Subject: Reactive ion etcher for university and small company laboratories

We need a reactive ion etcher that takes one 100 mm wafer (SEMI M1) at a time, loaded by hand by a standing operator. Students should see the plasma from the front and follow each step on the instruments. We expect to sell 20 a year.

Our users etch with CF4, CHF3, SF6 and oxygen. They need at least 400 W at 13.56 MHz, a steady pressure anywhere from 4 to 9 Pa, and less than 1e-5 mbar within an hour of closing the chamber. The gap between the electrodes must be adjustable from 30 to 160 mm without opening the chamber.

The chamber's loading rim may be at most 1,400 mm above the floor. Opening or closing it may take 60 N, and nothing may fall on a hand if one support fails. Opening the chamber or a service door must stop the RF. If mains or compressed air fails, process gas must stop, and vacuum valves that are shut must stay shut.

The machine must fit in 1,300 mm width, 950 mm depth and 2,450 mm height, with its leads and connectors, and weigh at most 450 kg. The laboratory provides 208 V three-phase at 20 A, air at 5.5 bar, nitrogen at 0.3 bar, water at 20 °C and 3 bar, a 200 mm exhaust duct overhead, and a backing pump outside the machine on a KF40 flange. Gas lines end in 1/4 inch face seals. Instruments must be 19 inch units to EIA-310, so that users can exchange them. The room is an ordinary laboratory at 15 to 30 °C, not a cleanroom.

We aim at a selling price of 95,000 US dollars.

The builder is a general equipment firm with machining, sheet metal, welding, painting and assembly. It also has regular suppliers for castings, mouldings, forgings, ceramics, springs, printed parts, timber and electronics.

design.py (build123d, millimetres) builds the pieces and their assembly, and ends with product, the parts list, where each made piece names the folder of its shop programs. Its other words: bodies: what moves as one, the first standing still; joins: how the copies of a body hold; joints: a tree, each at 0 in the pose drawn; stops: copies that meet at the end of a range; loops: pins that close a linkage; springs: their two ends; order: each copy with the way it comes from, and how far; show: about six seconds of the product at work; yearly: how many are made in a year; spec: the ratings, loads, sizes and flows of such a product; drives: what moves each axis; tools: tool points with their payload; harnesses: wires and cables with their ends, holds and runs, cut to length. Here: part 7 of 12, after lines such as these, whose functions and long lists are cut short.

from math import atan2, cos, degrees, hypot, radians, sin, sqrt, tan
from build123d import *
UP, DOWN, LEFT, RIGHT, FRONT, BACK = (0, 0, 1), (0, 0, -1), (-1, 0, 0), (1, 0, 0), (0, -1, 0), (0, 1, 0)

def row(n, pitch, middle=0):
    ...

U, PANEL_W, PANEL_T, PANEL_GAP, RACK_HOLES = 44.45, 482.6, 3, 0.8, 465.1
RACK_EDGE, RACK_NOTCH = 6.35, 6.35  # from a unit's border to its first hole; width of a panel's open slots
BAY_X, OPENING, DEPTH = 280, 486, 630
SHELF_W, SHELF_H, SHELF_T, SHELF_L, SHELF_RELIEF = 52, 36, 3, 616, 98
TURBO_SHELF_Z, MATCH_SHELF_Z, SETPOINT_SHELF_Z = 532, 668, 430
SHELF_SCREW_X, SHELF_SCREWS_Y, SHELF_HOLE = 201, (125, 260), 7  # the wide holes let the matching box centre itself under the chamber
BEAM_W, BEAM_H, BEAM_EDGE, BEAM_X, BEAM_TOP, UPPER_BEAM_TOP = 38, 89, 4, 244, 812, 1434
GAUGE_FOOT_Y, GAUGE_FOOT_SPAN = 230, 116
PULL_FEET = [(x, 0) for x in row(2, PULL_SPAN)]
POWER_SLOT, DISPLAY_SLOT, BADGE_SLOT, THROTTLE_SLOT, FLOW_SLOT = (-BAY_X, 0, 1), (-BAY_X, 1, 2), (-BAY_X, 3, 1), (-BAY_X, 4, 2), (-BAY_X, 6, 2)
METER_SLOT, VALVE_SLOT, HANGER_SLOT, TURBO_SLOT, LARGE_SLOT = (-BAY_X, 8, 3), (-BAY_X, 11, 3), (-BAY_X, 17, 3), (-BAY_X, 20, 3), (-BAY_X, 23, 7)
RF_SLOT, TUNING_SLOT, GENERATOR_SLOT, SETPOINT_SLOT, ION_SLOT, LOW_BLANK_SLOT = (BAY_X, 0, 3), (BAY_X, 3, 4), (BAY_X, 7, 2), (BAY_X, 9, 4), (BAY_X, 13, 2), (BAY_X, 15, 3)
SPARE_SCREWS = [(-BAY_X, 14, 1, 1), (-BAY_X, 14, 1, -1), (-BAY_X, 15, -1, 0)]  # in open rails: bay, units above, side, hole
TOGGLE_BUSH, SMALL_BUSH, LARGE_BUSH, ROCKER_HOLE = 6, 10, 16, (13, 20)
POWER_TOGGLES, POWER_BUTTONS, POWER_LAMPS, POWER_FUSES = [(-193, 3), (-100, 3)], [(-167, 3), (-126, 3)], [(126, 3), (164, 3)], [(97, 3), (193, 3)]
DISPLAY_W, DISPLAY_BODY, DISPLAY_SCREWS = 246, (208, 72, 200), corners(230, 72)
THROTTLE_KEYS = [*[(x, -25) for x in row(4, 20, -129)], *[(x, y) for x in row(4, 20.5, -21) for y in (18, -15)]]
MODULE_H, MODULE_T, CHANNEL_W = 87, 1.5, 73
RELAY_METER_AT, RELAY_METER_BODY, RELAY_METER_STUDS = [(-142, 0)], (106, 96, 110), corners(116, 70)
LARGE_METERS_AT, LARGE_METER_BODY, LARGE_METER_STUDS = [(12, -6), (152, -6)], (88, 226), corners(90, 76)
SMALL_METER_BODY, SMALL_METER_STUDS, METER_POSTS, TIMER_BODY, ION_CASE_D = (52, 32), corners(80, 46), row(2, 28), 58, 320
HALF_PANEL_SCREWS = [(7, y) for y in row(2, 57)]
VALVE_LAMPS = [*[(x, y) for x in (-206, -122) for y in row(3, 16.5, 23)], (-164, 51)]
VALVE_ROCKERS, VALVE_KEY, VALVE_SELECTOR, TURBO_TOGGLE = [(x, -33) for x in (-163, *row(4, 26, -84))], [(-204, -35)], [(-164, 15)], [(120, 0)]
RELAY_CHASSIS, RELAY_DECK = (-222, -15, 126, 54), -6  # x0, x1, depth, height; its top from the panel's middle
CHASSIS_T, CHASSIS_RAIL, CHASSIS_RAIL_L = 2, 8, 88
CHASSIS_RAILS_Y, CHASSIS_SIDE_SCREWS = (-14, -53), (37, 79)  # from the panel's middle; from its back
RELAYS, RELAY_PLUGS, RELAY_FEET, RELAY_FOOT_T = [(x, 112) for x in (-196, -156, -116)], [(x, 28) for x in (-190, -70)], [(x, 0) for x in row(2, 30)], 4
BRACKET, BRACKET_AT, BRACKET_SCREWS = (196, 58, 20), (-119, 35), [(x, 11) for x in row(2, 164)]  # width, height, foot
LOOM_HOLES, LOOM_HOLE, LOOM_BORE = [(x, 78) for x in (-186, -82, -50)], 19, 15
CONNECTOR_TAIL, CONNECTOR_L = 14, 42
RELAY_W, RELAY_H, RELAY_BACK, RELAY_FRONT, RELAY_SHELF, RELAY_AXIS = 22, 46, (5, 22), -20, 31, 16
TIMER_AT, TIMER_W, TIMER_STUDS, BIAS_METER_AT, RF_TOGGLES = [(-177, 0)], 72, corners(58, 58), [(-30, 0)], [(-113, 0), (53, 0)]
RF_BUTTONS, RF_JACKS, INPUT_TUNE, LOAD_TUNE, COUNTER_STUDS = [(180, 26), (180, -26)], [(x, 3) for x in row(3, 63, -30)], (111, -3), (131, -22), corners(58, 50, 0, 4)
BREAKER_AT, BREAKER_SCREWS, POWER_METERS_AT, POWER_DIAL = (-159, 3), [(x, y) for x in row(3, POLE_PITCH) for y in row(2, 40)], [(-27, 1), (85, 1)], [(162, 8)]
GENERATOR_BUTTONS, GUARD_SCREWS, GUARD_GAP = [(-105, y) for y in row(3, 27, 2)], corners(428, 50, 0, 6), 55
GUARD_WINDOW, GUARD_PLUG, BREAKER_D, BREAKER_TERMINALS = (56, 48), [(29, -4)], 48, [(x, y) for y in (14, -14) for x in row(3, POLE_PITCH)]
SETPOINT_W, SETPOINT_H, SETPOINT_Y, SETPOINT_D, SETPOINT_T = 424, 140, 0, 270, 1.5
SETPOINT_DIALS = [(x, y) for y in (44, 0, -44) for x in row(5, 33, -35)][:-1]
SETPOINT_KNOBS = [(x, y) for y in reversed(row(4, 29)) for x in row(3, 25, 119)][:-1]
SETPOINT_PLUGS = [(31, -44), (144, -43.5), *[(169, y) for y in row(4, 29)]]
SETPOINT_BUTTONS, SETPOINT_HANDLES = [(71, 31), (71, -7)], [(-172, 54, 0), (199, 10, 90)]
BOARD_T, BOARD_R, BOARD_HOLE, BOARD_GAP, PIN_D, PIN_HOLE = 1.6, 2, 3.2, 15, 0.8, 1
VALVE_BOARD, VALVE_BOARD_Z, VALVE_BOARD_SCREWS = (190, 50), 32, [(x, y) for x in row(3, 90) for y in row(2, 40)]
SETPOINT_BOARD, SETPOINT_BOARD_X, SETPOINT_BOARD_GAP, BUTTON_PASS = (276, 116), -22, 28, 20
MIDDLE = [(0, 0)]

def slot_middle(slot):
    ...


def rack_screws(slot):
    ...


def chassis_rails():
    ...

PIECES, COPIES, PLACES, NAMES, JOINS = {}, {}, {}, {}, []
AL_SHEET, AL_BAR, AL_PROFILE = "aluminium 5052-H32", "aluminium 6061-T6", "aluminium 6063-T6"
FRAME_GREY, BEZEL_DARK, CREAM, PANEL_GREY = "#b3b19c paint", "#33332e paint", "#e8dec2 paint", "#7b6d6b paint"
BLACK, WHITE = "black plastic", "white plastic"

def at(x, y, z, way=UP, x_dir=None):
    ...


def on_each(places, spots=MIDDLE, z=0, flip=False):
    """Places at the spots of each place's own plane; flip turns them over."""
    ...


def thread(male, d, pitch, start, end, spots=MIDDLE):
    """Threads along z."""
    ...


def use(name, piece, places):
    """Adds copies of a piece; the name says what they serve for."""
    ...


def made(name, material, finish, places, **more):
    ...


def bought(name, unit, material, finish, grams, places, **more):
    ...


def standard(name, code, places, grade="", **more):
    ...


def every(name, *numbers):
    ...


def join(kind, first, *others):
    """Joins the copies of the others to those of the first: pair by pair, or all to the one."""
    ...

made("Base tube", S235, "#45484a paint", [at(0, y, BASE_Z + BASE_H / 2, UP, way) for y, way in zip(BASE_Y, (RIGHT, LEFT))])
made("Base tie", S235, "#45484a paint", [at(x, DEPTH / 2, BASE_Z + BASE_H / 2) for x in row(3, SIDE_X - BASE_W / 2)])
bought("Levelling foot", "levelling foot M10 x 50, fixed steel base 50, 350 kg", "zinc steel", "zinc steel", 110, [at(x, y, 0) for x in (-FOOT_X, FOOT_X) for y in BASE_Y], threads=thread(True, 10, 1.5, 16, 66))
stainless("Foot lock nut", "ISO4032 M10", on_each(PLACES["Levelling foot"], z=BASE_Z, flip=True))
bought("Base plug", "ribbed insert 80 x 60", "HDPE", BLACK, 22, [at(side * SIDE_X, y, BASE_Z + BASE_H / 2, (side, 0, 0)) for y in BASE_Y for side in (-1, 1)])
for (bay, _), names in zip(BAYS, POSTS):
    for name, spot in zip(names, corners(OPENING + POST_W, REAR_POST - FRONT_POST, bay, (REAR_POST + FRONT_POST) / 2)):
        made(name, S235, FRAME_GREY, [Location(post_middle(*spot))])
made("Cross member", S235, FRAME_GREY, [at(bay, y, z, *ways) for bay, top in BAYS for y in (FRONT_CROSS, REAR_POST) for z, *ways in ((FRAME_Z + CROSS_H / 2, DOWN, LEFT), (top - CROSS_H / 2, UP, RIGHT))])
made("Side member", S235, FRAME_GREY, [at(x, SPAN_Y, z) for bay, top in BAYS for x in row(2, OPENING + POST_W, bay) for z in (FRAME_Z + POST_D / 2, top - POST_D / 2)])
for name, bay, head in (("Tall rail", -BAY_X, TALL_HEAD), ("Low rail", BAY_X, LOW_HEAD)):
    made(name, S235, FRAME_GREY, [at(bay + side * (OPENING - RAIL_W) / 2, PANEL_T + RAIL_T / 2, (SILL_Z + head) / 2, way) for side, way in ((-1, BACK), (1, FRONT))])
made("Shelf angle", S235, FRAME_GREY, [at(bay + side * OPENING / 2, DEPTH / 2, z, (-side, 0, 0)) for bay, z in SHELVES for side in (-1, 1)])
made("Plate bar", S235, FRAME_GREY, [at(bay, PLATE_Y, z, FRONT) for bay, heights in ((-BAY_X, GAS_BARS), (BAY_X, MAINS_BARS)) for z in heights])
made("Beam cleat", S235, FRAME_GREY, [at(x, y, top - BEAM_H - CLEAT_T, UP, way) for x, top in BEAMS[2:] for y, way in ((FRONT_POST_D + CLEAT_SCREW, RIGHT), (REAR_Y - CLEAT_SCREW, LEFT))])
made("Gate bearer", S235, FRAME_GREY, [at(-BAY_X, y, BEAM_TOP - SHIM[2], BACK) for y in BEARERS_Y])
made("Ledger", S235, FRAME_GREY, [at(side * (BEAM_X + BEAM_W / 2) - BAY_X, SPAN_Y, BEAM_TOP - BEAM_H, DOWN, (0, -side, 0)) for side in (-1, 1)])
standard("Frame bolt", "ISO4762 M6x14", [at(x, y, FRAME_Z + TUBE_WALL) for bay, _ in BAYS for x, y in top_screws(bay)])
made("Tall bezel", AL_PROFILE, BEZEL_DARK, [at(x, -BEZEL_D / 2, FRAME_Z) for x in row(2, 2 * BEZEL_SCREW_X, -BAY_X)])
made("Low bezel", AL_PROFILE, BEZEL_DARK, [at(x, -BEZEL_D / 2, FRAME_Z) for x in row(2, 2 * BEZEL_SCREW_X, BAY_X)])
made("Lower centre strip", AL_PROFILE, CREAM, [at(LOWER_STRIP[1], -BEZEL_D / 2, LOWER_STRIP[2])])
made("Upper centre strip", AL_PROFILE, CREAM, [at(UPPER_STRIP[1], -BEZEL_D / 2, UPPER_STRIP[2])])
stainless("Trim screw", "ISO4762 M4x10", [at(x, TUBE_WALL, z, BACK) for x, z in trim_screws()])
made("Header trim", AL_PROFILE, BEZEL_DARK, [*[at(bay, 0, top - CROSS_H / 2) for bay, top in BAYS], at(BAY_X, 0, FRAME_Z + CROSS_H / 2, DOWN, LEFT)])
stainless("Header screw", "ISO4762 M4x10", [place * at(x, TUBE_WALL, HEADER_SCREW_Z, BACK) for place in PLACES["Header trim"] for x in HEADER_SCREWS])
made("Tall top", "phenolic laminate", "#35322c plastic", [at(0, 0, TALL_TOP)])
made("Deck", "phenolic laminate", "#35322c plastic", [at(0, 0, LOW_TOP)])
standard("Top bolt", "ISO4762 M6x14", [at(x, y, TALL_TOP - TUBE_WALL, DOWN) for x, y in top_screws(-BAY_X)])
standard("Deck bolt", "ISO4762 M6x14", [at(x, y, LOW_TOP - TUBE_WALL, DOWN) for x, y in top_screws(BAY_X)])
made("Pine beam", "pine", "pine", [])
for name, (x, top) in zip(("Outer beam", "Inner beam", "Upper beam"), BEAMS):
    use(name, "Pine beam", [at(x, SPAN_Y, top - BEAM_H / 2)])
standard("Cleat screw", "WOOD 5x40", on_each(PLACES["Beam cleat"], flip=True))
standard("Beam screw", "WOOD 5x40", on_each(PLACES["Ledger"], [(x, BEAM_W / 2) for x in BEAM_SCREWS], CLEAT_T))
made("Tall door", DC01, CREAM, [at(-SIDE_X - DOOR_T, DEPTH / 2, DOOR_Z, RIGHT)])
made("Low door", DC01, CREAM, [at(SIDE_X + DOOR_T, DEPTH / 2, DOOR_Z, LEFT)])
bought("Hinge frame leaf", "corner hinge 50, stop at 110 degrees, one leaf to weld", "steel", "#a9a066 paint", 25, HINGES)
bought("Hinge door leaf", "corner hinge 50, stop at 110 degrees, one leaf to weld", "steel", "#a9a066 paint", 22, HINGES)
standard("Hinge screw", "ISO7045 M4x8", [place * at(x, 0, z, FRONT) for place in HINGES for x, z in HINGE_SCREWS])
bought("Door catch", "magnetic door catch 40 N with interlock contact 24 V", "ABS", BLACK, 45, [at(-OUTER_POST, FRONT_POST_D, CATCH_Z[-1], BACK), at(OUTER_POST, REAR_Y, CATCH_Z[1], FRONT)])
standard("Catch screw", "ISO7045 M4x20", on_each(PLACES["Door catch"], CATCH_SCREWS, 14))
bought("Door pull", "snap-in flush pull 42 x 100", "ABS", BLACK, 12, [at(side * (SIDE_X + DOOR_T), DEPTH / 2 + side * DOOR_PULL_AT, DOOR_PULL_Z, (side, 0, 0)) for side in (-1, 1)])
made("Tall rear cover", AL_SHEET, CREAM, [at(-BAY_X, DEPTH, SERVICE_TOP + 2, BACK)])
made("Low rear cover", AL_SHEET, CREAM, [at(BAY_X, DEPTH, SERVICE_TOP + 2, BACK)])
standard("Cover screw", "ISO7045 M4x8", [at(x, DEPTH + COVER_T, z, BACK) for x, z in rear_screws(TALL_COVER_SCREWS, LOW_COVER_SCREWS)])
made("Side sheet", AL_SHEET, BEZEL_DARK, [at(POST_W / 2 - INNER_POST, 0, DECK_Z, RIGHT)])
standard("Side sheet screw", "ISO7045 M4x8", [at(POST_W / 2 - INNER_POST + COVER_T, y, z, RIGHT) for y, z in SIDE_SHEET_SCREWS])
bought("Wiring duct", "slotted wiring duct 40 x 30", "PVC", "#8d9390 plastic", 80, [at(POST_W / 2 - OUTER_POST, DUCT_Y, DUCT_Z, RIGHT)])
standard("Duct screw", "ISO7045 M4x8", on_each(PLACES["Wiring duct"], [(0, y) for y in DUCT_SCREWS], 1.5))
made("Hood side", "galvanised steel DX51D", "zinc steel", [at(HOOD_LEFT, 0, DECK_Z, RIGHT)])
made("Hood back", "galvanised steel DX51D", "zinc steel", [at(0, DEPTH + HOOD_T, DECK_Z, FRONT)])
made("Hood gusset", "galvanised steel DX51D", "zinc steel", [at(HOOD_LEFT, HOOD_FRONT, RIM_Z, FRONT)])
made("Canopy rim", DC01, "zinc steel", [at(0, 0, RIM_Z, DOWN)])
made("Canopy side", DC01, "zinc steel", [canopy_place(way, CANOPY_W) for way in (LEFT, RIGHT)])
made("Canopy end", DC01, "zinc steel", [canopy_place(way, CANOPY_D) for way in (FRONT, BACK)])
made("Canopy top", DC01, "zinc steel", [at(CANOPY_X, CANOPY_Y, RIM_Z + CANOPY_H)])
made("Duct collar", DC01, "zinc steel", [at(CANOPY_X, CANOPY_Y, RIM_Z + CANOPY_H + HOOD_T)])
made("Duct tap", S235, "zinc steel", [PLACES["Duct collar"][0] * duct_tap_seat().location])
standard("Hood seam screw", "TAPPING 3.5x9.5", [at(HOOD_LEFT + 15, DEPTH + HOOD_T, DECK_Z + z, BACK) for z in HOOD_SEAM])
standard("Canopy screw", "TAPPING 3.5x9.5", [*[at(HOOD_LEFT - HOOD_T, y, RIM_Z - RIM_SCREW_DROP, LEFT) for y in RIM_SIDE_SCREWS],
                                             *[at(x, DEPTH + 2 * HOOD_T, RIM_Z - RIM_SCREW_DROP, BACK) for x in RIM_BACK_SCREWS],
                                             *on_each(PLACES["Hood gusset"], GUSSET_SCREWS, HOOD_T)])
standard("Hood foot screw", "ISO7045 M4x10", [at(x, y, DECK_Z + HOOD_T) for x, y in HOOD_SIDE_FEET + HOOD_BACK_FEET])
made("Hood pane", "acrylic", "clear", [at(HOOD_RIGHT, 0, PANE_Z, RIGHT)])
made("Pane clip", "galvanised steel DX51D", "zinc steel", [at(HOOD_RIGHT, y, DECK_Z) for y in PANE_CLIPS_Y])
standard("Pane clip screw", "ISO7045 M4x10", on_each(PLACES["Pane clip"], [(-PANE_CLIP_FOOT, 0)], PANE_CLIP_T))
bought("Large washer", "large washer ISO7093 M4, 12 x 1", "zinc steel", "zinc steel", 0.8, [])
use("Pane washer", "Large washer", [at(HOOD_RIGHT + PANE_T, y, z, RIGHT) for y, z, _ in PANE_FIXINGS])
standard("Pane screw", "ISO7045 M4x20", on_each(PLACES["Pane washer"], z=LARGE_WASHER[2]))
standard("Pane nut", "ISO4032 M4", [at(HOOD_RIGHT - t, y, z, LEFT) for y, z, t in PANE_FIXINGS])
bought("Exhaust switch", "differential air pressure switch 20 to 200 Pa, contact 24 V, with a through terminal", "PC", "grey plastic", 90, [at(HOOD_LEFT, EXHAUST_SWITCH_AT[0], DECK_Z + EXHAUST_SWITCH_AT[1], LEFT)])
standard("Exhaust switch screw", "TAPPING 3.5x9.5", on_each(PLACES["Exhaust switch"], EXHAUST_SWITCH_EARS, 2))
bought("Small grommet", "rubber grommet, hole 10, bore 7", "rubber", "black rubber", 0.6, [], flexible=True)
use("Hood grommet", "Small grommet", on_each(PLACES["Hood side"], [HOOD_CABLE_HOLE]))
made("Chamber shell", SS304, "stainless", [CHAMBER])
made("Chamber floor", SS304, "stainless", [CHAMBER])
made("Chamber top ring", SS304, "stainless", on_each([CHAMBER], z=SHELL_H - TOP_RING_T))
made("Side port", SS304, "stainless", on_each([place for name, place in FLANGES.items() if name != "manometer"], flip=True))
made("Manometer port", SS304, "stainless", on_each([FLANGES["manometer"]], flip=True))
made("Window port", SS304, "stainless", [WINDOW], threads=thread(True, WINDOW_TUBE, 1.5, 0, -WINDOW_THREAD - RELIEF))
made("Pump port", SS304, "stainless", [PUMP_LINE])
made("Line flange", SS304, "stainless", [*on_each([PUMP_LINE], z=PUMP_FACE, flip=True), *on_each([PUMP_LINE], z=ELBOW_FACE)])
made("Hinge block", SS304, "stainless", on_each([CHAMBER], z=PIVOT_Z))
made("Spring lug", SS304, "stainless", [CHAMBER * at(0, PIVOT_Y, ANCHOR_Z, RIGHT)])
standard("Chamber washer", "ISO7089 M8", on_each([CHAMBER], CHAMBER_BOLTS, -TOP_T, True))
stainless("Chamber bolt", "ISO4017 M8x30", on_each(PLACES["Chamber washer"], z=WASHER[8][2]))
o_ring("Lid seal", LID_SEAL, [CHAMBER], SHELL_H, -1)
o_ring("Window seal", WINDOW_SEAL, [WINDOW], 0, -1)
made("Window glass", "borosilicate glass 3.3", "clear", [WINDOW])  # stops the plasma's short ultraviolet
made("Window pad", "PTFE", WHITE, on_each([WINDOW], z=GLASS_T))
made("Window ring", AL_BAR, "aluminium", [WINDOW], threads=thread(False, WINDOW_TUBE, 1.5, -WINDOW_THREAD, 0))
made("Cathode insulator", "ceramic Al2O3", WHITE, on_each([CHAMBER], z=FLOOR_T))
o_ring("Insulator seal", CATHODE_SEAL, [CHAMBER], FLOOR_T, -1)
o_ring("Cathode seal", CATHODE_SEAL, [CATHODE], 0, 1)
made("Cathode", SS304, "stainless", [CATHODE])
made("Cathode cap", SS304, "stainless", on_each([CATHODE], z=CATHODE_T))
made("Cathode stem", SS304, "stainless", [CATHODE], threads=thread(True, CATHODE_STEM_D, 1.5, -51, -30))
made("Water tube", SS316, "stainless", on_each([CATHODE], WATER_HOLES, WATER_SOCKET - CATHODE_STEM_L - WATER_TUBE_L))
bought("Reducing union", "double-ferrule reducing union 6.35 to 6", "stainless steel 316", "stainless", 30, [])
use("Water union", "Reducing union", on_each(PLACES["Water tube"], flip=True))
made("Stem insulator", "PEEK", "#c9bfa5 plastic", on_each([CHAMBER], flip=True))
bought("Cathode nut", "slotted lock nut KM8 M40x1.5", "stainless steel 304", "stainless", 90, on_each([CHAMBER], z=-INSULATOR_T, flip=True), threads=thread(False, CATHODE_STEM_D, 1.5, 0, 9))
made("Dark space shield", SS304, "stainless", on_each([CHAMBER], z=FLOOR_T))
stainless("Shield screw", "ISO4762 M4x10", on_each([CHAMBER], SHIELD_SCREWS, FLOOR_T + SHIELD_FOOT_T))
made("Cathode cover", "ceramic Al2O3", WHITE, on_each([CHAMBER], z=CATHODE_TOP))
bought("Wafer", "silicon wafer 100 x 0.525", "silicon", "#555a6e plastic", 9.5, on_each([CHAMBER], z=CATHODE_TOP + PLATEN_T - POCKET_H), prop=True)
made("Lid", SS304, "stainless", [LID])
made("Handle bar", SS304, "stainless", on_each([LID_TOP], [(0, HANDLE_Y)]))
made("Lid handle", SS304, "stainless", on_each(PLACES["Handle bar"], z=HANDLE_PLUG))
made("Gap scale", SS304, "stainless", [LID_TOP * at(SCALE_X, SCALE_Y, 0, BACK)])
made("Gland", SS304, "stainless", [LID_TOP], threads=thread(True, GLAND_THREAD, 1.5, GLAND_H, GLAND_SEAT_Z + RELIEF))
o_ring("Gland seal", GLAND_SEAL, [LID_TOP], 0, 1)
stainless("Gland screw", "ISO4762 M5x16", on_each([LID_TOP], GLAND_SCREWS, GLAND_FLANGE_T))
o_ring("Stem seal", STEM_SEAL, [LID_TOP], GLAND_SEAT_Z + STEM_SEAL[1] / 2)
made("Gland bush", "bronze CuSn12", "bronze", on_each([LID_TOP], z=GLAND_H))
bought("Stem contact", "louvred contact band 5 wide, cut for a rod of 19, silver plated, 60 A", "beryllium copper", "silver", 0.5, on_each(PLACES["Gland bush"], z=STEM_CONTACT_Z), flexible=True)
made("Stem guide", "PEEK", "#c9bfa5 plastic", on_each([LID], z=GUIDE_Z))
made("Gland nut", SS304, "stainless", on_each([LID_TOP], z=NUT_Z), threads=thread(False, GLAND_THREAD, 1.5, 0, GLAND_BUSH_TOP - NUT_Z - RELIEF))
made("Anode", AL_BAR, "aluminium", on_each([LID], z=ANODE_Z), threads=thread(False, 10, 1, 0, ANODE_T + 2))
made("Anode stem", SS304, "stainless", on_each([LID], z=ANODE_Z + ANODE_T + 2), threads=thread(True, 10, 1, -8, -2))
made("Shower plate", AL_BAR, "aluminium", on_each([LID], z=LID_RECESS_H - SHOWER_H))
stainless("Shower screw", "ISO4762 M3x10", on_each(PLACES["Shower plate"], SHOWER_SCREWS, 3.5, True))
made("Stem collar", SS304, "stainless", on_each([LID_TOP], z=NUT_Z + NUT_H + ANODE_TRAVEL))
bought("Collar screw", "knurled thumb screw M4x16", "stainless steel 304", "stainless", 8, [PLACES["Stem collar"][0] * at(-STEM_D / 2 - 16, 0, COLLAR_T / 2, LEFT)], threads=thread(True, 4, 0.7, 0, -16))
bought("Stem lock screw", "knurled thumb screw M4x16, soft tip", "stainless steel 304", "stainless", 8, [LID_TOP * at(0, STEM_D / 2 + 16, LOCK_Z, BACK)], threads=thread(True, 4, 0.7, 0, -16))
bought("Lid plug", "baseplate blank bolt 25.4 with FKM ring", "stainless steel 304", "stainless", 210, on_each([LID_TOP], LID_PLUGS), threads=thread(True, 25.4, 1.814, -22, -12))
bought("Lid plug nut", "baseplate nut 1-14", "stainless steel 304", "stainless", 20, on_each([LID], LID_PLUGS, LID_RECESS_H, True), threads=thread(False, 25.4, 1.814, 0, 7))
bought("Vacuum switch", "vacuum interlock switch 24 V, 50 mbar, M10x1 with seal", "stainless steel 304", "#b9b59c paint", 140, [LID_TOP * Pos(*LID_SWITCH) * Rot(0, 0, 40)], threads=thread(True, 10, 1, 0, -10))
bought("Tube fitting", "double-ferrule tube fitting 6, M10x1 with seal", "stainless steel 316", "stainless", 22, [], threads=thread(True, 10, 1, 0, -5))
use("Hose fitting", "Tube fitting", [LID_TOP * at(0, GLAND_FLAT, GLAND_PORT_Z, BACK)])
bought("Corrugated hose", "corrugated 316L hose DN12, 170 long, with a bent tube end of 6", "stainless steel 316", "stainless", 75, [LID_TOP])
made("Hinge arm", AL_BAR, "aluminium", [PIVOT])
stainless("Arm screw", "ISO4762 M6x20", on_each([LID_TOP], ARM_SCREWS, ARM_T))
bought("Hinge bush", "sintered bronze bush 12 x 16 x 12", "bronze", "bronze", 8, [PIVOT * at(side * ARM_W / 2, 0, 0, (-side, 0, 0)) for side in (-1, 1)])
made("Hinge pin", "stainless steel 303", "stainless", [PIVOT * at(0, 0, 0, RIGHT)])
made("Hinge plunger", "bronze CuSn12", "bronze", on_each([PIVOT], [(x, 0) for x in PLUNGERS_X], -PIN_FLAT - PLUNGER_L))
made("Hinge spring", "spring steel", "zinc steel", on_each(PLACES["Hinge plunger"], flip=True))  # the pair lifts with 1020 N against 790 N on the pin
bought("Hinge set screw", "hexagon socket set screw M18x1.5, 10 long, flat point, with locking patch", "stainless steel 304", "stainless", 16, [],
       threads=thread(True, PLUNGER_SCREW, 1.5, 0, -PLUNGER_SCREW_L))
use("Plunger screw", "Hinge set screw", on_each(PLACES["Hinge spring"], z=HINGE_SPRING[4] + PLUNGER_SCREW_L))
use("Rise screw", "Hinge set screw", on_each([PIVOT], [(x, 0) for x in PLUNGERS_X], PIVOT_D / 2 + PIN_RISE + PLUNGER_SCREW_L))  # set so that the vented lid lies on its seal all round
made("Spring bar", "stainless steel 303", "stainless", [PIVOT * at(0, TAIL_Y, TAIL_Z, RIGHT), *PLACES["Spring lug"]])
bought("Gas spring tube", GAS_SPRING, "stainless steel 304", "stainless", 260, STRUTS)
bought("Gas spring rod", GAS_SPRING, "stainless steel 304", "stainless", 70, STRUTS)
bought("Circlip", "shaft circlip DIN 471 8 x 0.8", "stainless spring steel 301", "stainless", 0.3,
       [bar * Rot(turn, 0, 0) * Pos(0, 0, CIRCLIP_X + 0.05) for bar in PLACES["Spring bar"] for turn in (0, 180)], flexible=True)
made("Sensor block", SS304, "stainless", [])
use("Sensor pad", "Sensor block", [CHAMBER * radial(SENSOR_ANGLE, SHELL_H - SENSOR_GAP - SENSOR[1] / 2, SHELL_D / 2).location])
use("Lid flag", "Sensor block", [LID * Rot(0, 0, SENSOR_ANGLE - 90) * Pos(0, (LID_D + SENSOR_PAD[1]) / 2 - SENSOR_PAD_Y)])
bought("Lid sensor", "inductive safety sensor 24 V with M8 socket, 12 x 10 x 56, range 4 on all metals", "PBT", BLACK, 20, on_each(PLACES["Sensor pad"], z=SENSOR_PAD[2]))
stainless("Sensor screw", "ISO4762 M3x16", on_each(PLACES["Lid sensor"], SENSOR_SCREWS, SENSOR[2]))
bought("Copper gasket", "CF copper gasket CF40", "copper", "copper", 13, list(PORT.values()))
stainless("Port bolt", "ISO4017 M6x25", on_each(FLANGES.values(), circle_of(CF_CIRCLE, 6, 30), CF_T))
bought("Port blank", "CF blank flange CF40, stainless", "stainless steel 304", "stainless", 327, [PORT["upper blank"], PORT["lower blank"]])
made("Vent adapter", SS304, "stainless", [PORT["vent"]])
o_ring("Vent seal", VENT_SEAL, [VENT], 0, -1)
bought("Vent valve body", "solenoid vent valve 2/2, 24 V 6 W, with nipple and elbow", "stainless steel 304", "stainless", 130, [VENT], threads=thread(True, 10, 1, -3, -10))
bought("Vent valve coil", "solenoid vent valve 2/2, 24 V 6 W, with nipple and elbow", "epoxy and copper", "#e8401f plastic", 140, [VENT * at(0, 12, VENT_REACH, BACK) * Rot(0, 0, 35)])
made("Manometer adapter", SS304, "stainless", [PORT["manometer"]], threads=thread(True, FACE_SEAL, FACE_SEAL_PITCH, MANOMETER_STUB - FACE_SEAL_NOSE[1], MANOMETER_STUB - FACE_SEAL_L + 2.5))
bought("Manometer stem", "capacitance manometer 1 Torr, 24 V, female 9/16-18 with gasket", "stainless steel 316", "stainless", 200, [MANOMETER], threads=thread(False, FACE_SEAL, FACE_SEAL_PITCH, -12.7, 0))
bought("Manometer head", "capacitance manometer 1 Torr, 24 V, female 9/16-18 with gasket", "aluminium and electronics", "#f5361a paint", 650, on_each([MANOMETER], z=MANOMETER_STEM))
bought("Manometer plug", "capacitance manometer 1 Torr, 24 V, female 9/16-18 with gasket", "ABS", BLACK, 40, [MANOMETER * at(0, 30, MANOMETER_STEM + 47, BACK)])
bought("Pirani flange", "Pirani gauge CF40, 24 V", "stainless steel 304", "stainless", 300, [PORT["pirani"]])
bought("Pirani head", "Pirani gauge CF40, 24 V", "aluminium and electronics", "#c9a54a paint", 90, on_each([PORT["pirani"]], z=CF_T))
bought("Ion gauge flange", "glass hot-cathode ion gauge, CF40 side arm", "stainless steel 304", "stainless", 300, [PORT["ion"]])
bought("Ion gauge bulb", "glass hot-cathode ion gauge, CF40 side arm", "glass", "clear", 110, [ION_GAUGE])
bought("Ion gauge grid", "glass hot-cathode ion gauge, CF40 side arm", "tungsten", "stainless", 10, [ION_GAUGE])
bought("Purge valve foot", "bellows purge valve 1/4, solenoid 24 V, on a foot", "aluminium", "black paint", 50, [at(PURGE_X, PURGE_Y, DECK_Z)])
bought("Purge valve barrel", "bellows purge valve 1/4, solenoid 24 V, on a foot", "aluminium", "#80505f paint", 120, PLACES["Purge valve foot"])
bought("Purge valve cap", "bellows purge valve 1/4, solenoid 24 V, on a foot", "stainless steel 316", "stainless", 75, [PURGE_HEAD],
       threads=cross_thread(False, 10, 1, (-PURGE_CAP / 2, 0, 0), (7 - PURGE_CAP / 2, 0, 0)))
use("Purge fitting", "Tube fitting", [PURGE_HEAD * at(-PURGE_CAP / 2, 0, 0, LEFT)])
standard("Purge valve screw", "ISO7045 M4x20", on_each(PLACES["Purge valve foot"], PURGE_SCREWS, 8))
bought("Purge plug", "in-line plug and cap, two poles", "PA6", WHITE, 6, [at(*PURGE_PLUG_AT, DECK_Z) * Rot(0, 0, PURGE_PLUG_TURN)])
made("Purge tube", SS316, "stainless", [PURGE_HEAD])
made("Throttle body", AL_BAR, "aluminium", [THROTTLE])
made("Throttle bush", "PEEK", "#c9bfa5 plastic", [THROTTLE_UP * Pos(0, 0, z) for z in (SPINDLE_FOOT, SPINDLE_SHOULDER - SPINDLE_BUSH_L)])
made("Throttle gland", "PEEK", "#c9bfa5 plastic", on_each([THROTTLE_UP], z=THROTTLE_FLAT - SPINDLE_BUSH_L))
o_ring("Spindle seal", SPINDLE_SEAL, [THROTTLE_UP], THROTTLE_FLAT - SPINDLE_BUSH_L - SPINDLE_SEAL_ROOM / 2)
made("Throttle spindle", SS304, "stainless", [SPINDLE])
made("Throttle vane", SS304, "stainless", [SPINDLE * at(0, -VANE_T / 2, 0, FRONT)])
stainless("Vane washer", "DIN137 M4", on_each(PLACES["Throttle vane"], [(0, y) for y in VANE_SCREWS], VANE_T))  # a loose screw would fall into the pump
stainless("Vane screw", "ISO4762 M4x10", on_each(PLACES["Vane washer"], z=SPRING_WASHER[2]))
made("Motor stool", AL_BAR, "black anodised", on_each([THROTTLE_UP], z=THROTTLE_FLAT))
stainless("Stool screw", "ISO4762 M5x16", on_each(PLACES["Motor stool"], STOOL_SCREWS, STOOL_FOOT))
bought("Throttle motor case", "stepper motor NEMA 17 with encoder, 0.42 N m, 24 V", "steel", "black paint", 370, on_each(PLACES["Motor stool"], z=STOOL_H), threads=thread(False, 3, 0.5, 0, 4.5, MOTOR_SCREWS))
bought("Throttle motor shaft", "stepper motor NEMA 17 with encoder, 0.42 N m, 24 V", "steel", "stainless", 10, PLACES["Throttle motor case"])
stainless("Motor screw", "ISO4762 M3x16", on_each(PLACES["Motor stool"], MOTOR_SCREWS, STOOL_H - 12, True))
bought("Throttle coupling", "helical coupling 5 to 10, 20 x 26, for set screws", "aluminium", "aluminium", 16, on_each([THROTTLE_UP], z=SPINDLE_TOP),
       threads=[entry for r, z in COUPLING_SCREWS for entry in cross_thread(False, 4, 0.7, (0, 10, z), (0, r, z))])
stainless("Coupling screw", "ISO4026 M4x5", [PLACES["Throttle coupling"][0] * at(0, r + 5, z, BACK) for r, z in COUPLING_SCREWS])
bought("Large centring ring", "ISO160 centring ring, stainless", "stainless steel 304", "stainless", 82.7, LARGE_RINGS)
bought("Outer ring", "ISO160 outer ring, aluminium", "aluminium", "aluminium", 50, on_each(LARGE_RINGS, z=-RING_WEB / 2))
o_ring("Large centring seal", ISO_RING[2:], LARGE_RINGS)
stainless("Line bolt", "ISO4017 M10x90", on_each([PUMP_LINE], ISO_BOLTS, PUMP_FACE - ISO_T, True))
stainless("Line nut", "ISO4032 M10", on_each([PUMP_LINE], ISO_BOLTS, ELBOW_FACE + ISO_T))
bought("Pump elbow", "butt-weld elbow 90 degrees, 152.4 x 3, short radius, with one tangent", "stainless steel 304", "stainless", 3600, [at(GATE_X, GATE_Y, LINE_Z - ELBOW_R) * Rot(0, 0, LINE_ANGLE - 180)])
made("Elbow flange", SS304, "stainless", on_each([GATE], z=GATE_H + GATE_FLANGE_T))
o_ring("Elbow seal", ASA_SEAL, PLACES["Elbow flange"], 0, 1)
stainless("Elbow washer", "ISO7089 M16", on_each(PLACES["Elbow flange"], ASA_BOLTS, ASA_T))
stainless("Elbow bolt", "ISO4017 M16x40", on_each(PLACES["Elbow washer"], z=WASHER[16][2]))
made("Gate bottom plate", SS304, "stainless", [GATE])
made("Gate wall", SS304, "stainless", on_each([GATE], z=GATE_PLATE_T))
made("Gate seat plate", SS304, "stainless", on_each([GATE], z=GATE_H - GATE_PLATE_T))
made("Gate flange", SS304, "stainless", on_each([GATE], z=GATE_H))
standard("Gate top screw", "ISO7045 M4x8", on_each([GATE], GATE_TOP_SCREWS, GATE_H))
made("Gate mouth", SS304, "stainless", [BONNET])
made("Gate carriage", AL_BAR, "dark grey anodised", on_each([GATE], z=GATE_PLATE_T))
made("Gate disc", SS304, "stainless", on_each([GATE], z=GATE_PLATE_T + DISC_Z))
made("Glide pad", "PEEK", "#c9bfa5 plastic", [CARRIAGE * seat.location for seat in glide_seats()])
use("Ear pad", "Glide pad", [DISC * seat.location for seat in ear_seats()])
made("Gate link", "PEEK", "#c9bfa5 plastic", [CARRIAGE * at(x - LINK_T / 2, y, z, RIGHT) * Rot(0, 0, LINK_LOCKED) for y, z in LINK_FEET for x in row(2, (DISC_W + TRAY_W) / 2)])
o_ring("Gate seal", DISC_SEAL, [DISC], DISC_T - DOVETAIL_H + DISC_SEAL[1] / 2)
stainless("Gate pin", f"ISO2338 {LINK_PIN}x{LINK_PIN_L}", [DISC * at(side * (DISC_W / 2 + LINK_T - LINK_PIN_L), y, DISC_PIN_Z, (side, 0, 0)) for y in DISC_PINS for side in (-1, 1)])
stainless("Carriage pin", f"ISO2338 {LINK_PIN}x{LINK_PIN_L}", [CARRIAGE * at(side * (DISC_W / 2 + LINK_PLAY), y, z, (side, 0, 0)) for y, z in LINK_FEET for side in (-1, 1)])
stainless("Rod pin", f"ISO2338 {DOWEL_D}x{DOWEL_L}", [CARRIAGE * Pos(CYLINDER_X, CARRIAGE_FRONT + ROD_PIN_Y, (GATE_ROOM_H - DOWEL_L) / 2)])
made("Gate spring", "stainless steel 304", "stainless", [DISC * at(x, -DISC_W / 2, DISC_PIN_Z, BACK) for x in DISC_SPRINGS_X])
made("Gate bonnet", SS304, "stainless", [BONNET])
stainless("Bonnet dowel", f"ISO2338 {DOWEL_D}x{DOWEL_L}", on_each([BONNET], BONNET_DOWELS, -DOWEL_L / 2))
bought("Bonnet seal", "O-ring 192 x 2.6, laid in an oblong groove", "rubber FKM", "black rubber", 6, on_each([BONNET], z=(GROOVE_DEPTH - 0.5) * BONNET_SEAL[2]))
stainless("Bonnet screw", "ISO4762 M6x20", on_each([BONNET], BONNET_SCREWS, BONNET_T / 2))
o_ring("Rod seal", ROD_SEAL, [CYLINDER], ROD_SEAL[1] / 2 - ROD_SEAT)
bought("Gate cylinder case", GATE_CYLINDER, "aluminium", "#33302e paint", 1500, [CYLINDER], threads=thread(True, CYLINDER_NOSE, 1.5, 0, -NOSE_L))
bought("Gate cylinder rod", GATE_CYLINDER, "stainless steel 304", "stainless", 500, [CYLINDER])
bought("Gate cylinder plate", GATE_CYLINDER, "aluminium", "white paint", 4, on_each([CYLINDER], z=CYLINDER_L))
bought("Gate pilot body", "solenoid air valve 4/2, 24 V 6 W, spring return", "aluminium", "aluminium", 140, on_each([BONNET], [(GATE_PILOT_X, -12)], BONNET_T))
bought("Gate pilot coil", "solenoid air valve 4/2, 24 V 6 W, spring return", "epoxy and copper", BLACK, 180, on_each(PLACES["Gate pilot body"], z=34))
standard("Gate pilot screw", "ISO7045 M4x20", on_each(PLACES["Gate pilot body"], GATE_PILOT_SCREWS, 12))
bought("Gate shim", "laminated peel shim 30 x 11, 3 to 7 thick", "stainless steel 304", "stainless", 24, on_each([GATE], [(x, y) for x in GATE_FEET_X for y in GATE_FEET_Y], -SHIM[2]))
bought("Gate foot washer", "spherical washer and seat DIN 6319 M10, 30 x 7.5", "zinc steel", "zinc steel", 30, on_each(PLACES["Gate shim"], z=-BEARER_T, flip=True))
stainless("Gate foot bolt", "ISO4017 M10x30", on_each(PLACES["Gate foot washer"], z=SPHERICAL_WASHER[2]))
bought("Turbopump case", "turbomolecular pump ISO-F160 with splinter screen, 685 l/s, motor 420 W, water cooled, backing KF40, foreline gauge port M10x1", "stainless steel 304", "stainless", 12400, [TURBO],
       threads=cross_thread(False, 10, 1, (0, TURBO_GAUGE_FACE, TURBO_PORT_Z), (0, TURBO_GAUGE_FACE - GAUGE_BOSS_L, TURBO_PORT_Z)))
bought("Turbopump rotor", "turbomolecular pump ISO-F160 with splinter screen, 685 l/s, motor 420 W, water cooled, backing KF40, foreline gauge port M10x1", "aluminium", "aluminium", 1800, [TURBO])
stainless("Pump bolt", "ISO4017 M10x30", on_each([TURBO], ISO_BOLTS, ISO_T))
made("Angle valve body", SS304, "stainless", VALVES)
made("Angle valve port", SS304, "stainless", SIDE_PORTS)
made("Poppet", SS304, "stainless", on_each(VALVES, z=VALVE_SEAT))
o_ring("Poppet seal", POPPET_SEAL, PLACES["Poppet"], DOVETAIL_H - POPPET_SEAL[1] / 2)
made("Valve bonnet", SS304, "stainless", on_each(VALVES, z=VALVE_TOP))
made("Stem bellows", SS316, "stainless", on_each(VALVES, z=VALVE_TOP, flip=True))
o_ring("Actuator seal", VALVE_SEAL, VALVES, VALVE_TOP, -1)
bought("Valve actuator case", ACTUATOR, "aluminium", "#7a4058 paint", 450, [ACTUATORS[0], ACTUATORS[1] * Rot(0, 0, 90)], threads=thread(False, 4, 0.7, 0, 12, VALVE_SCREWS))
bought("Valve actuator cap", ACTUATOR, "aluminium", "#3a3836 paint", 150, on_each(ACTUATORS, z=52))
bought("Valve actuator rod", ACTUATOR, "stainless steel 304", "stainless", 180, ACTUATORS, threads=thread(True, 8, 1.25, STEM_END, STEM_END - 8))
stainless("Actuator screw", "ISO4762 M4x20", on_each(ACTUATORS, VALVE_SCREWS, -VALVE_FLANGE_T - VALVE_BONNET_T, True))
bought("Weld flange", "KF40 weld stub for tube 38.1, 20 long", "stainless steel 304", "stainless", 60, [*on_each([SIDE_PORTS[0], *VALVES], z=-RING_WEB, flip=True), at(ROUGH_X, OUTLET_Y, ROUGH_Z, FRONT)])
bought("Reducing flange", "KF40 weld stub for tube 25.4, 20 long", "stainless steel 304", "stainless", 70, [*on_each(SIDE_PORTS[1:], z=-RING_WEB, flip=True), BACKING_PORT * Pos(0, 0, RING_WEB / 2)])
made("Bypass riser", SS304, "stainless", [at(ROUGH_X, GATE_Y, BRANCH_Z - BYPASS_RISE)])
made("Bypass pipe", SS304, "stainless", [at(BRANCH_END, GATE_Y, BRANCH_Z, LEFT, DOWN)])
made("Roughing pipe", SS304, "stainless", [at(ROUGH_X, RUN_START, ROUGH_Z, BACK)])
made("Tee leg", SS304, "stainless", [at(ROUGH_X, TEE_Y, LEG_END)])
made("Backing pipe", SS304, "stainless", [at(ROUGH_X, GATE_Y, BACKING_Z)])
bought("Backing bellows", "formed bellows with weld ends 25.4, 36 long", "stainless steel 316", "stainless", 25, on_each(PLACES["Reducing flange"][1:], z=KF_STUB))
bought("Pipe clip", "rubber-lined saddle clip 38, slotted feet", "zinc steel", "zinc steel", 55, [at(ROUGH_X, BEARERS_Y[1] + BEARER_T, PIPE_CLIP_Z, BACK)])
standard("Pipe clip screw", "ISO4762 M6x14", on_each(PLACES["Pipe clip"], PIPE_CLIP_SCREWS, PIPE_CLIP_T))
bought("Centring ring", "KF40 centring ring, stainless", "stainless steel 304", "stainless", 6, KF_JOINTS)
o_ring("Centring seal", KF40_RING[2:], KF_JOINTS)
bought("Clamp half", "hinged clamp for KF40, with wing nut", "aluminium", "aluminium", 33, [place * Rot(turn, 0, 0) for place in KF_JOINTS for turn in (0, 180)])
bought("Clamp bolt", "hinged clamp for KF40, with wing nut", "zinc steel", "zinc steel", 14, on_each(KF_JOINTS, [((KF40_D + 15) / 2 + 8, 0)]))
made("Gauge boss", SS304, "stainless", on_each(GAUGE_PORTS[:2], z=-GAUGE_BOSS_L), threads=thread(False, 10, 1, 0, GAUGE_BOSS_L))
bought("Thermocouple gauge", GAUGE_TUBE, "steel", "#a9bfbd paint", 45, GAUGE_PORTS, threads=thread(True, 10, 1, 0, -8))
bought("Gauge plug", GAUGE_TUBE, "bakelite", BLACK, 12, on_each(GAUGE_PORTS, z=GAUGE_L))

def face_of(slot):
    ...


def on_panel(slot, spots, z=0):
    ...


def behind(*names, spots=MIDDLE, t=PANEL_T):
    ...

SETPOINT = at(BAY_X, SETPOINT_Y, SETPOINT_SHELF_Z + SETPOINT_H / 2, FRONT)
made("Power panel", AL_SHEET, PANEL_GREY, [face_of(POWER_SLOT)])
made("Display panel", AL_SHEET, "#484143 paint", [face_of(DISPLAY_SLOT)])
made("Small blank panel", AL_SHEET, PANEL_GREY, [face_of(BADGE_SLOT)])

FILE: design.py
made("Name plate", AL_SHEET, "#4a4a48 paint", [face_of(BADGE_SLOT)])
join("glue", "Small blank panel", "Name plate")
made("Meter panel", AL_SHEET, PANEL_GREY, [face_of(METER_SLOT)])
made("Valve panel", AL_SHEET, "#d3cdc6 paint", [face_of(VALVE_SLOT)])
made("Turbo switch panel", AL_SHEET, PANEL_GREY, [face_of(VALVE_SLOT)])
made("Panel joiner", AL_SHEET, "aluminium", behind("Valve panel"))
standard("Joiner screw", "ISO7045 M4x8", on_panel(VALVE_SLOT, [(side * x, y) for x, y in HALF_PANEL_SCREWS for side in (-1, 1)]))
made("Relay chassis", AL_SHEET, "#d3cdc6 paint", [at(-BAY_X, PANEL_T, slot_middle(VALVE_SLOT)[1] + RELAY_DECK, DOWN)])
made("Chassis rail", AL_BAR, "aluminium", behind("Valve panel", spots=chassis_rails()))
standard("Chassis screw", "ISO7045 M3x8", on_panel(VALVE_SLOT, chassis_rails()))
standard("Chassis side screw", "ISO7045 M3x8", [face_of(VALVE_SLOT) * at(x, y, -PANEL_T - back, way) for x, way in zip(RELAY_CHASSIS, (LEFT, RIGHT)) for y in CHASSIS_RAILS_Y for back in CHASSIS_SIDE_SCREWS])
made("Blank panel", AL_SHEET, PANEL_GREY, [face_of(HANGER_SLOT), face_of(LOW_BLANK_SLOT)])
made("Large blank panel", AL_SHEET, PANEL_GREY, [face_of(LARGE_SLOT)])
made("RF panel", AL_SHEET, PANEL_GREY, [face_of(RF_SLOT)])
made("Tuning panel", AL_SHEET, PANEL_GREY, [face_of(TUNING_SLOT)])
made("Generator panel", AL_SHEET, PANEL_GREY, [face_of(GENERATOR_SLOT)])
bought("Guard standoff", "hexagon standoff M4 x 55, tapped both ends", "aluminium", "aluminium", 5, behind("Generator panel", spots=GUARD_SCREWS), threads=thread(False, 4, 0.7, 0, 10) + thread(False, 4, 0.7, GUARD_GAP, GUARD_GAP - 10))
made("Meter guard", AL_SHEET, "aluminium", on_panel(GENERATOR_SLOT, MIDDLE, -PANEL_T - GUARD_GAP - CHASSIS_T))
standard("Guard screw", "ISO7045 M4x10", [*on_panel(GENERATOR_SLOT, GUARD_SCREWS), *on_each(PLACES["Meter guard"], GUARD_SCREWS, flip=True)])
made("Setpoint panel", AL_SHEET, "#cfb683 paint", [SETPOINT])
made("Setpoint chassis", AL_SHEET, "#cfb683 paint", [at(BAY_X, 0, SETPOINT_SHELF_Z)])
join("weld", "Setpoint panel", "Setpoint chassis")
use("Shelf washer", "Large washer", [at(x, y, MATCH_SHELF_Z - SHELF_T, DOWN) for x in row(2, 2 * SHELF_SCREW_X, BAY_X) for y in SHELF_SCREWS_Y])
bought("Setpoint handle", "bow handle 56, tapped M4", "steel", "chrome", 28, [SETPOINT * Pos(x, y) * Rot(0, 0, angle) for x, y, angle in SETPOINT_HANDLES], threads=thread(False, 4, 0.7, 0, 9, PULL_FEET))
standard("Handle screw", "ISO7045 M4x10", behind("Setpoint handle", spots=PULL_FEET))
SLOTS = (POWER_SLOT, DISPLAY_SLOT, BADGE_SLOT, THROTTLE_SLOT, FLOW_SLOT, METER_SLOT, VALVE_SLOT, HANGER_SLOT, TURBO_SLOT, LARGE_SLOT, RF_SLOT, TUNING_SLOT, GENERATOR_SLOT, SETPOINT_SLOT, ION_SLOT, LOW_BLANK_SLOT)
standard("Rack screw", "ISO7045 M5x10", [place for slot in SLOTS for place in on_panel(slot, rack_screws(slot))])
standard("Spare screw", "ISO7045 M5x10", [face_of((bay, above, 1)) * Pos(side * RACK_HOLES / 2, hole * (U / 2 - RACK_EDGE), -PANEL_T) for bay, above, side, hole in SPARE_SCREWS])

# Controls
bought("Toggle switch", "miniature toggle switch 3 A 250 V", "steel and plastic", "chrome", 5, [*on_panel(POWER_SLOT, POWER_TOGGLES), *on_panel(VALVE_SLOT, TURBO_TOGGLE), *on_panel(RF_SLOT, RF_TOGGLES)], threads=thread(True, TOGGLE_BUSH, 0.75, -PANEL_T, 6))
bought("Toggle nut", "panel nut M6x0.75", "brass", "blackened steel", 1, PLACES["Toggle switch"], threads=thread(False, TOGGLE_BUSH, 0.75, 0, 2.5))
BUTTON, PILOT_BUTTON = "lit push button 26 x 20, hole 16, 24 V lamp, 5 A", "lit push button 20 x 20, hole 16, 24 V lamp, 5 A"
RED_BUTTONS, WHITE_BUTTONS = on_panel(POWER_SLOT, POWER_BUTTONS), [*on_panel(RF_SLOT, RF_BUTTONS), *on_panel(GENERATOR_SLOT, GENERATOR_BUTTONS)]
bought("Button body", BUTTON, "PA6", BLACK, 10, RED_BUTTONS + WHITE_BUTTONS, threads=thread(True, LARGE_BUSH, 1, 0, -14))
bought("Red button lens", BUTTON, "PC", "#b5302a plastic", 2, on_each(RED_BUTTONS, z=6))
bought("White button lens", BUTTON, "PC", WHITE, 2, on_each(WHITE_BUTTONS, z=6))
bought("Square button body", PILOT_BUTTON, "PA6", BLACK, 9, [*on_panel(POWER_SLOT, POWER_LAMPS), *on_each([SETPOINT], SETPOINT_BUTTONS)], threads=thread(True, LARGE_BUSH, 1, 0, -14))
bought("Square button lens", PILOT_BUTTON, "PC", "#a01c22 plastic", 2, on_each(PLACES["Square button body"], z=6))
bought("Fuse holder", "panel fuse holder with fuse 5 x 20, 2.5 A", "bakelite", BLACK, 7, on_panel(POWER_SLOT, POWER_FUSES), threads=thread(True, SMALL_BUSH, 0.75, 0, -12))
bought("Status lamp", "oblong signal lamp 34 x 9, 24 V 0.5 W", "PC", WHITE, 4, on_panel(VALVE_SLOT, VALVE_LAMPS), threads=thread(True, TOGGLE_BUSH, 0.75, 0, -18))
use("Lamp nut", "Toggle nut", behind("Status lamp"))
bought("Key switch", "key switch, hole 16, 2 A", "zinc", "chrome", 30, on_panel(VALVE_SLOT, VALVE_KEY), threads=thread(True, LARGE_BUSH, 1, 0, -30))
bought("Rocker switch", "snap-in rocker switch 13 x 20, 6 A 250 V", "PA6", BLACK, 5, on_panel(VALVE_SLOT, VALVE_ROCKERS))
join("snap", "Valve panel", "Rocker switch")
bought("Panel jack", "BNC bulkhead jack 50 ohm", "brass", "chrome", 9, on_panel(TUNING_SLOT, RF_JACKS), threads=thread(True, SMALL_BUSH, 0.75, 0, -14))
bought("Mode switch", "rotary switch, 3 positions, 1 A", "steel and plastic", BLACK, 15, on_panel(VALVE_SLOT, VALVE_SELECTOR), threads=thread(True, SMALL_BUSH, 0.75, -PANEL_T, 5))
bought("Turns dial", "ten-turn counting dial 26 with bush nut", "aluminium", "#55534e paint", 14, on_each([SETPOINT], SETPOINT_DIALS), threads=thread(False, SMALL_BUSH, 0.75, 0, 6))
use("Power dial", "Turns dial", on_panel(GENERATOR_SLOT, POWER_DIAL))
bought("Small knob", "collet knob 17 with bush nut", "ABS", "#5c5a54 plastic", 4, on_each([SETPOINT], SETPOINT_KNOBS), threads=thread(False, SMALL_BUSH, 0.75, 0, 6))
bought("Potentiometer", "wire-wound potentiometer 10 k, 22 across", "steel and plastic", "#2d4f96 plastic", 20, PLACES["Power dial"] + PLACES["Turns dial"] + PLACES["Small knob"], threads=thread(True, SMALL_BUSH, 0.75, -PANEL_T, 5))
use("Mode knob", "Small knob", PLACES["Mode switch"])
bought("Hole plug", "snap-in hole plug 10", "PA6", "#cbb996 plastic", 1, on_each([SETPOINT], SETPOINT_PLUGS))
join("snap", "Setpoint panel", "Hole plug")
bought("Generator breaker", "panel circuit breaker 3-pole 15 A", "bakelite", WHITE, 190, on_panel(GENERATOR_SLOT, [BREAKER_AT]), threads=thread(False, 3, 0.5, -PANEL_T, -11, BREAKER_SCREWS))
standard("Breaker screw", "ISO7045 M3x8", on_each(PLACES["Generator breaker"], BREAKER_SCREWS))
OPEN_RELAY = "open-frame power relay 24 V 10 A, solder tabs"
bought("Control relay", OPEN_RELAY, "bakelite", "#2b2b28 plastic", 30, on_each(PLACES["Relay chassis"], [(x, -y) for x, y in RELAYS], flip=True))
bought("Relay yoke", OPEN_RELAY, "steel", "zinc steel", 27, PLACES["Control relay"])
bought("Relay coil", OPEN_RELAY, "copper", "#d9b23c plastic", 15, [relay * at(0, RELAY_BACK[0] - 2, RELAY_AXIS, FRONT) for relay in PLACES["Control relay"]])
standard("Relay screw", "ISO7045 M3x8", on_each(PLACES["Control relay"], RELAY_FEET, RELAY_FOOT_T))
bought("Round connector", "circular panel connector, 14 pins, with plug", "PA6", BLACK, 35,
       [*[PLACES["Relay chassis"][0] * at(x, -RELAY_CHASSIS[2], z, FRONT) for x, z in RELAY_PLUGS], *on_each(PLACES["Meter guard"], GUARD_PLUG, flip=True)], threads=thread(True, LARGE_BUSH, 1, 0, -CONNECTOR_TAIL))
bought("Large panel nut", "panel nut M16x1", "brass", "brass", 3, [*behind("Button body", "Square button body", "Key switch"), *behind("Round connector", t=CHASSIS_T)], threads=thread(False, LARGE_BUSH, 1, 0, 3))
bought("Small panel nut", "panel nut M10x0.75", "brass", "brass", 1.4, behind("Fuse holder", "Panel jack"), threads=thread(False, SMALL_BUSH, 0.75, 0, 2.5))

# Valve and set-point boards
made("Board bracket", AL_SHEET, "aluminium", [at(BRACKET_AT[0] - BAY_X, PANEL_T + BRACKET_AT[1], slot_middle(VALVE_SLOT)[1] + RELAY_DECK, BACK)])
standard("Bracket screw", "ISO7045 M3x8", [PLACES["Board bracket"][0] * at(x, CHASSIS_T, z, BACK) for x, z in BRACKET_SCREWS])
made("Valve board", "FR4", "green plastic", on_each(PLACES["Board bracket"], [(0, VALVE_BOARD_Z)], CHASSIS_T + BOARD_GAP))
bought("Board standoff", "hexagon standoff M3 x 15, tapped through", "brass", "chrome", 2.5, on_each(PLACES["Valve board"], VALVE_BOARD_SCREWS, -BOARD_GAP), threads=thread(False, 3, 0.5, 0, BOARD_GAP))
standard("Standoff screw", "ISO7045 M3x8", behind("Board standoff", t=CHASSIS_T))
standard("Valve board screw", "ISO7045 M3x8", on_each(PLACES["Valve board"], VALVE_BOARD_SCREWS, BOARD_T))
bought("Loom grommet", "rubber grommet, hole 19, bore 15", "rubber", "black rubber", 1.4, on_each(PLACES["Relay chassis"], [(x, -y) for x, y in LOOM_HOLES]), flexible=True)
made("Setpoint board", "FR4", "green plastic", [at(BAY_X, SETPOINT_Y + SETPOINT_BOARD_GAP, SETPOINT_SHELF_Z + SETPOINT_H / 2, BACK)])
join("solder", "Setpoint board", *every("Potentiometer")[1:])

# Meters and timer
bought("Relay meter bezel", "thermocouple vacuum gauge controller with meter relay, 120 V 10 W", "ABS", "#333331 plastic", 200, on_panel(METER_SLOT, RELAY_METER_AT), threads=thread(True, 3, 0.5, 0, -12, RELAY_METER_STUDS))
bought("Relay meter box", "thermocouple vacuum gauge controller with meter relay, 120 V 10 W", "aluminium and electronics", "#dcddd8 paint", 820, PLACES["Relay meter bezel"])
bought("Large meter case", "vacuum gauge meter 106 x 93 with transducer, 120 V 5 W", "aluminium and electronics", "#4b4a48 paint", 900, on_panel(METER_SLOT, LARGE_METERS_AT), threads=thread(True, 3, 0.5, 0, -12, LARGE_METER_STUDS))
bought("Large meter dial", "vacuum gauge meter 106 x 93 with transducer, 120 V 5 W", "acrylic", WHITE, 18, PLACES["Large meter case"])
bought("Small meter case", "moving-coil meter 100 x 66, 10 V 1 mA", "ABS", "#3a3a36 plastic", 150, [*on_panel(RF_SLOT, BIAS_METER_AT), *on_panel(GENERATOR_SLOT, POWER_METERS_AT)], threads=thread(True, 3, 0.5, 0, -12, SMALL_METER_STUDS))
bought("Small meter dial", "moving-coil meter 100 x 66, 10 V 1 mA", "acrylic", WHITE, 12, PLACES["Small meter case"])
bought("Timer case", "dial timer 72 x 72, 60 minutes, 24 V 3 W", "ABS", "#cfcacb plastic", 260, on_panel(RF_SLOT, TIMER_AT), threads=thread(True, 3, 0.5, 0, -12, TIMER_STUDS))
bought("Timer knob", "dial timer 72 x 72, 60 minutes, 24 V 3 W", "aluminium", "aluminium", 12, on_each(PLACES["Timer case"], z=9))
bought("Counter case", "crank turns counter 76 x 70, bore 6", "bakelite", "#262624 plastic", 130, on_panel(TUNING_SLOT, [LOAD_TUNE]), threads=thread(True, 3, 0.5, 0, -12, COUNTER_STUDS))
bought("Counter window", "crank turns counter 76 x 70, bore 6", "acrylic", WHITE, 2, on_each(PLACES["Counter case"], [(0, 23)], 12))
standard("Meter nut", "ISO4032 M3", [*behind("Relay meter bezel", spots=RELAY_METER_STUDS), *behind("Large meter case", spots=LARGE_METER_STUDS), *behind("Small meter case", spots=SMALL_METER_STUDS),
                                     *behind("Timer case", spots=TIMER_STUDS), *behind("Counter case", spots=COUNTER_STUDS)])
SETPOINT_METER = at(-BAY_X + BEAM_X - 18, GAUGE_FOOT_Y, BEAM_TOP + 104, LEFT)
bought("Setpoint meter case", "foreline gauge set-point control with meter, 120 V 5 W", "aluminium and electronics", "#b4b09f paint", 700, [SETPOINT_METER])
bought("Setpoint meter bezel", "foreline gauge set-point control with meter, 120 V 5 W", "ABS", "#3a3a36 plastic", 50, [SETPOINT_METER])
bought("Setpoint meter dial", "foreline gauge set-point control with meter, 120 V 5 W", "acrylic", WHITE, 10, [SETPOINT_METER])
standard("Setpoint meter screw", "WOOD 5x40", [SETPOINT_METER * at(x, -100, -18, BACK) for x in row(2, GAUGE_FOOT_SPAN)])

# Rack instruments
DISPLAY, THROTTLE_UNIT, FLOW_UNIT = "manometer supply and display, half rack, 120 V 15 W", "throttle valve controller with display, 2U, 120 V 50 W", "four-channel gas flow readout, 2U, 120 V 60 W"
TURBO_UNIT, ION_UNIT = "turbopump frequency converter, 3U, 120 V 600 W", "ion gauge controller, 2U, 120 V 100 W"
bought("Pressure display", DISPLAY, "aluminium and electronics", "#403a3a paint", 1900, [face_of(DISPLAY_SLOT)])
bought("Pressure display lens", DISPLAY, "acrylic", "#8c1820 plastic", 4, on_panel(DISPLAY_SLOT, [(19, 9)], 5))
bought("Pressure display lamp", DISPLAY, "PC", "#3aa060 plastic", 0.1, on_panel(DISPLAY_SLOT, [(-70, -22), (46, -22)], 2))
standard("Display screw", "ISO7045 M4x8", on_panel(DISPLAY_SLOT, DISPLAY_SCREWS, 2))
bought("Throttle controller case", THROTTLE_UNIT, "aluminium and electronics", "aluminium", 4800, [face_of(THROTTLE_SLOT)])
bought("Throttle controller face", THROTTLE_UNIT, "aluminium", "#382e2e paint", 135, [face_of(THROTTLE_SLOT)])
bought("Throttle controller screen", THROTTLE_UNIT, "glass", "#2c6b33 plastic", 12, on_panel(THROTTLE_SLOT, [(-128, 4)], MODULE_T))
bought("Throttle controller key", THROTTLE_UNIT, "ABS", "#a9adab plastic", 1, on_panel(THROTTLE_SLOT, THROTTLE_KEYS, MODULE_T))
bought("Flow readout case", FLOW_UNIT, "aluminium and electronics", "aluminium", 5200, [face_of(FLOW_SLOT)])
bought("Flow readout face", FLOW_UNIT, "aluminium", "#383638 paint", 140, [face_of(FLOW_SLOT)])
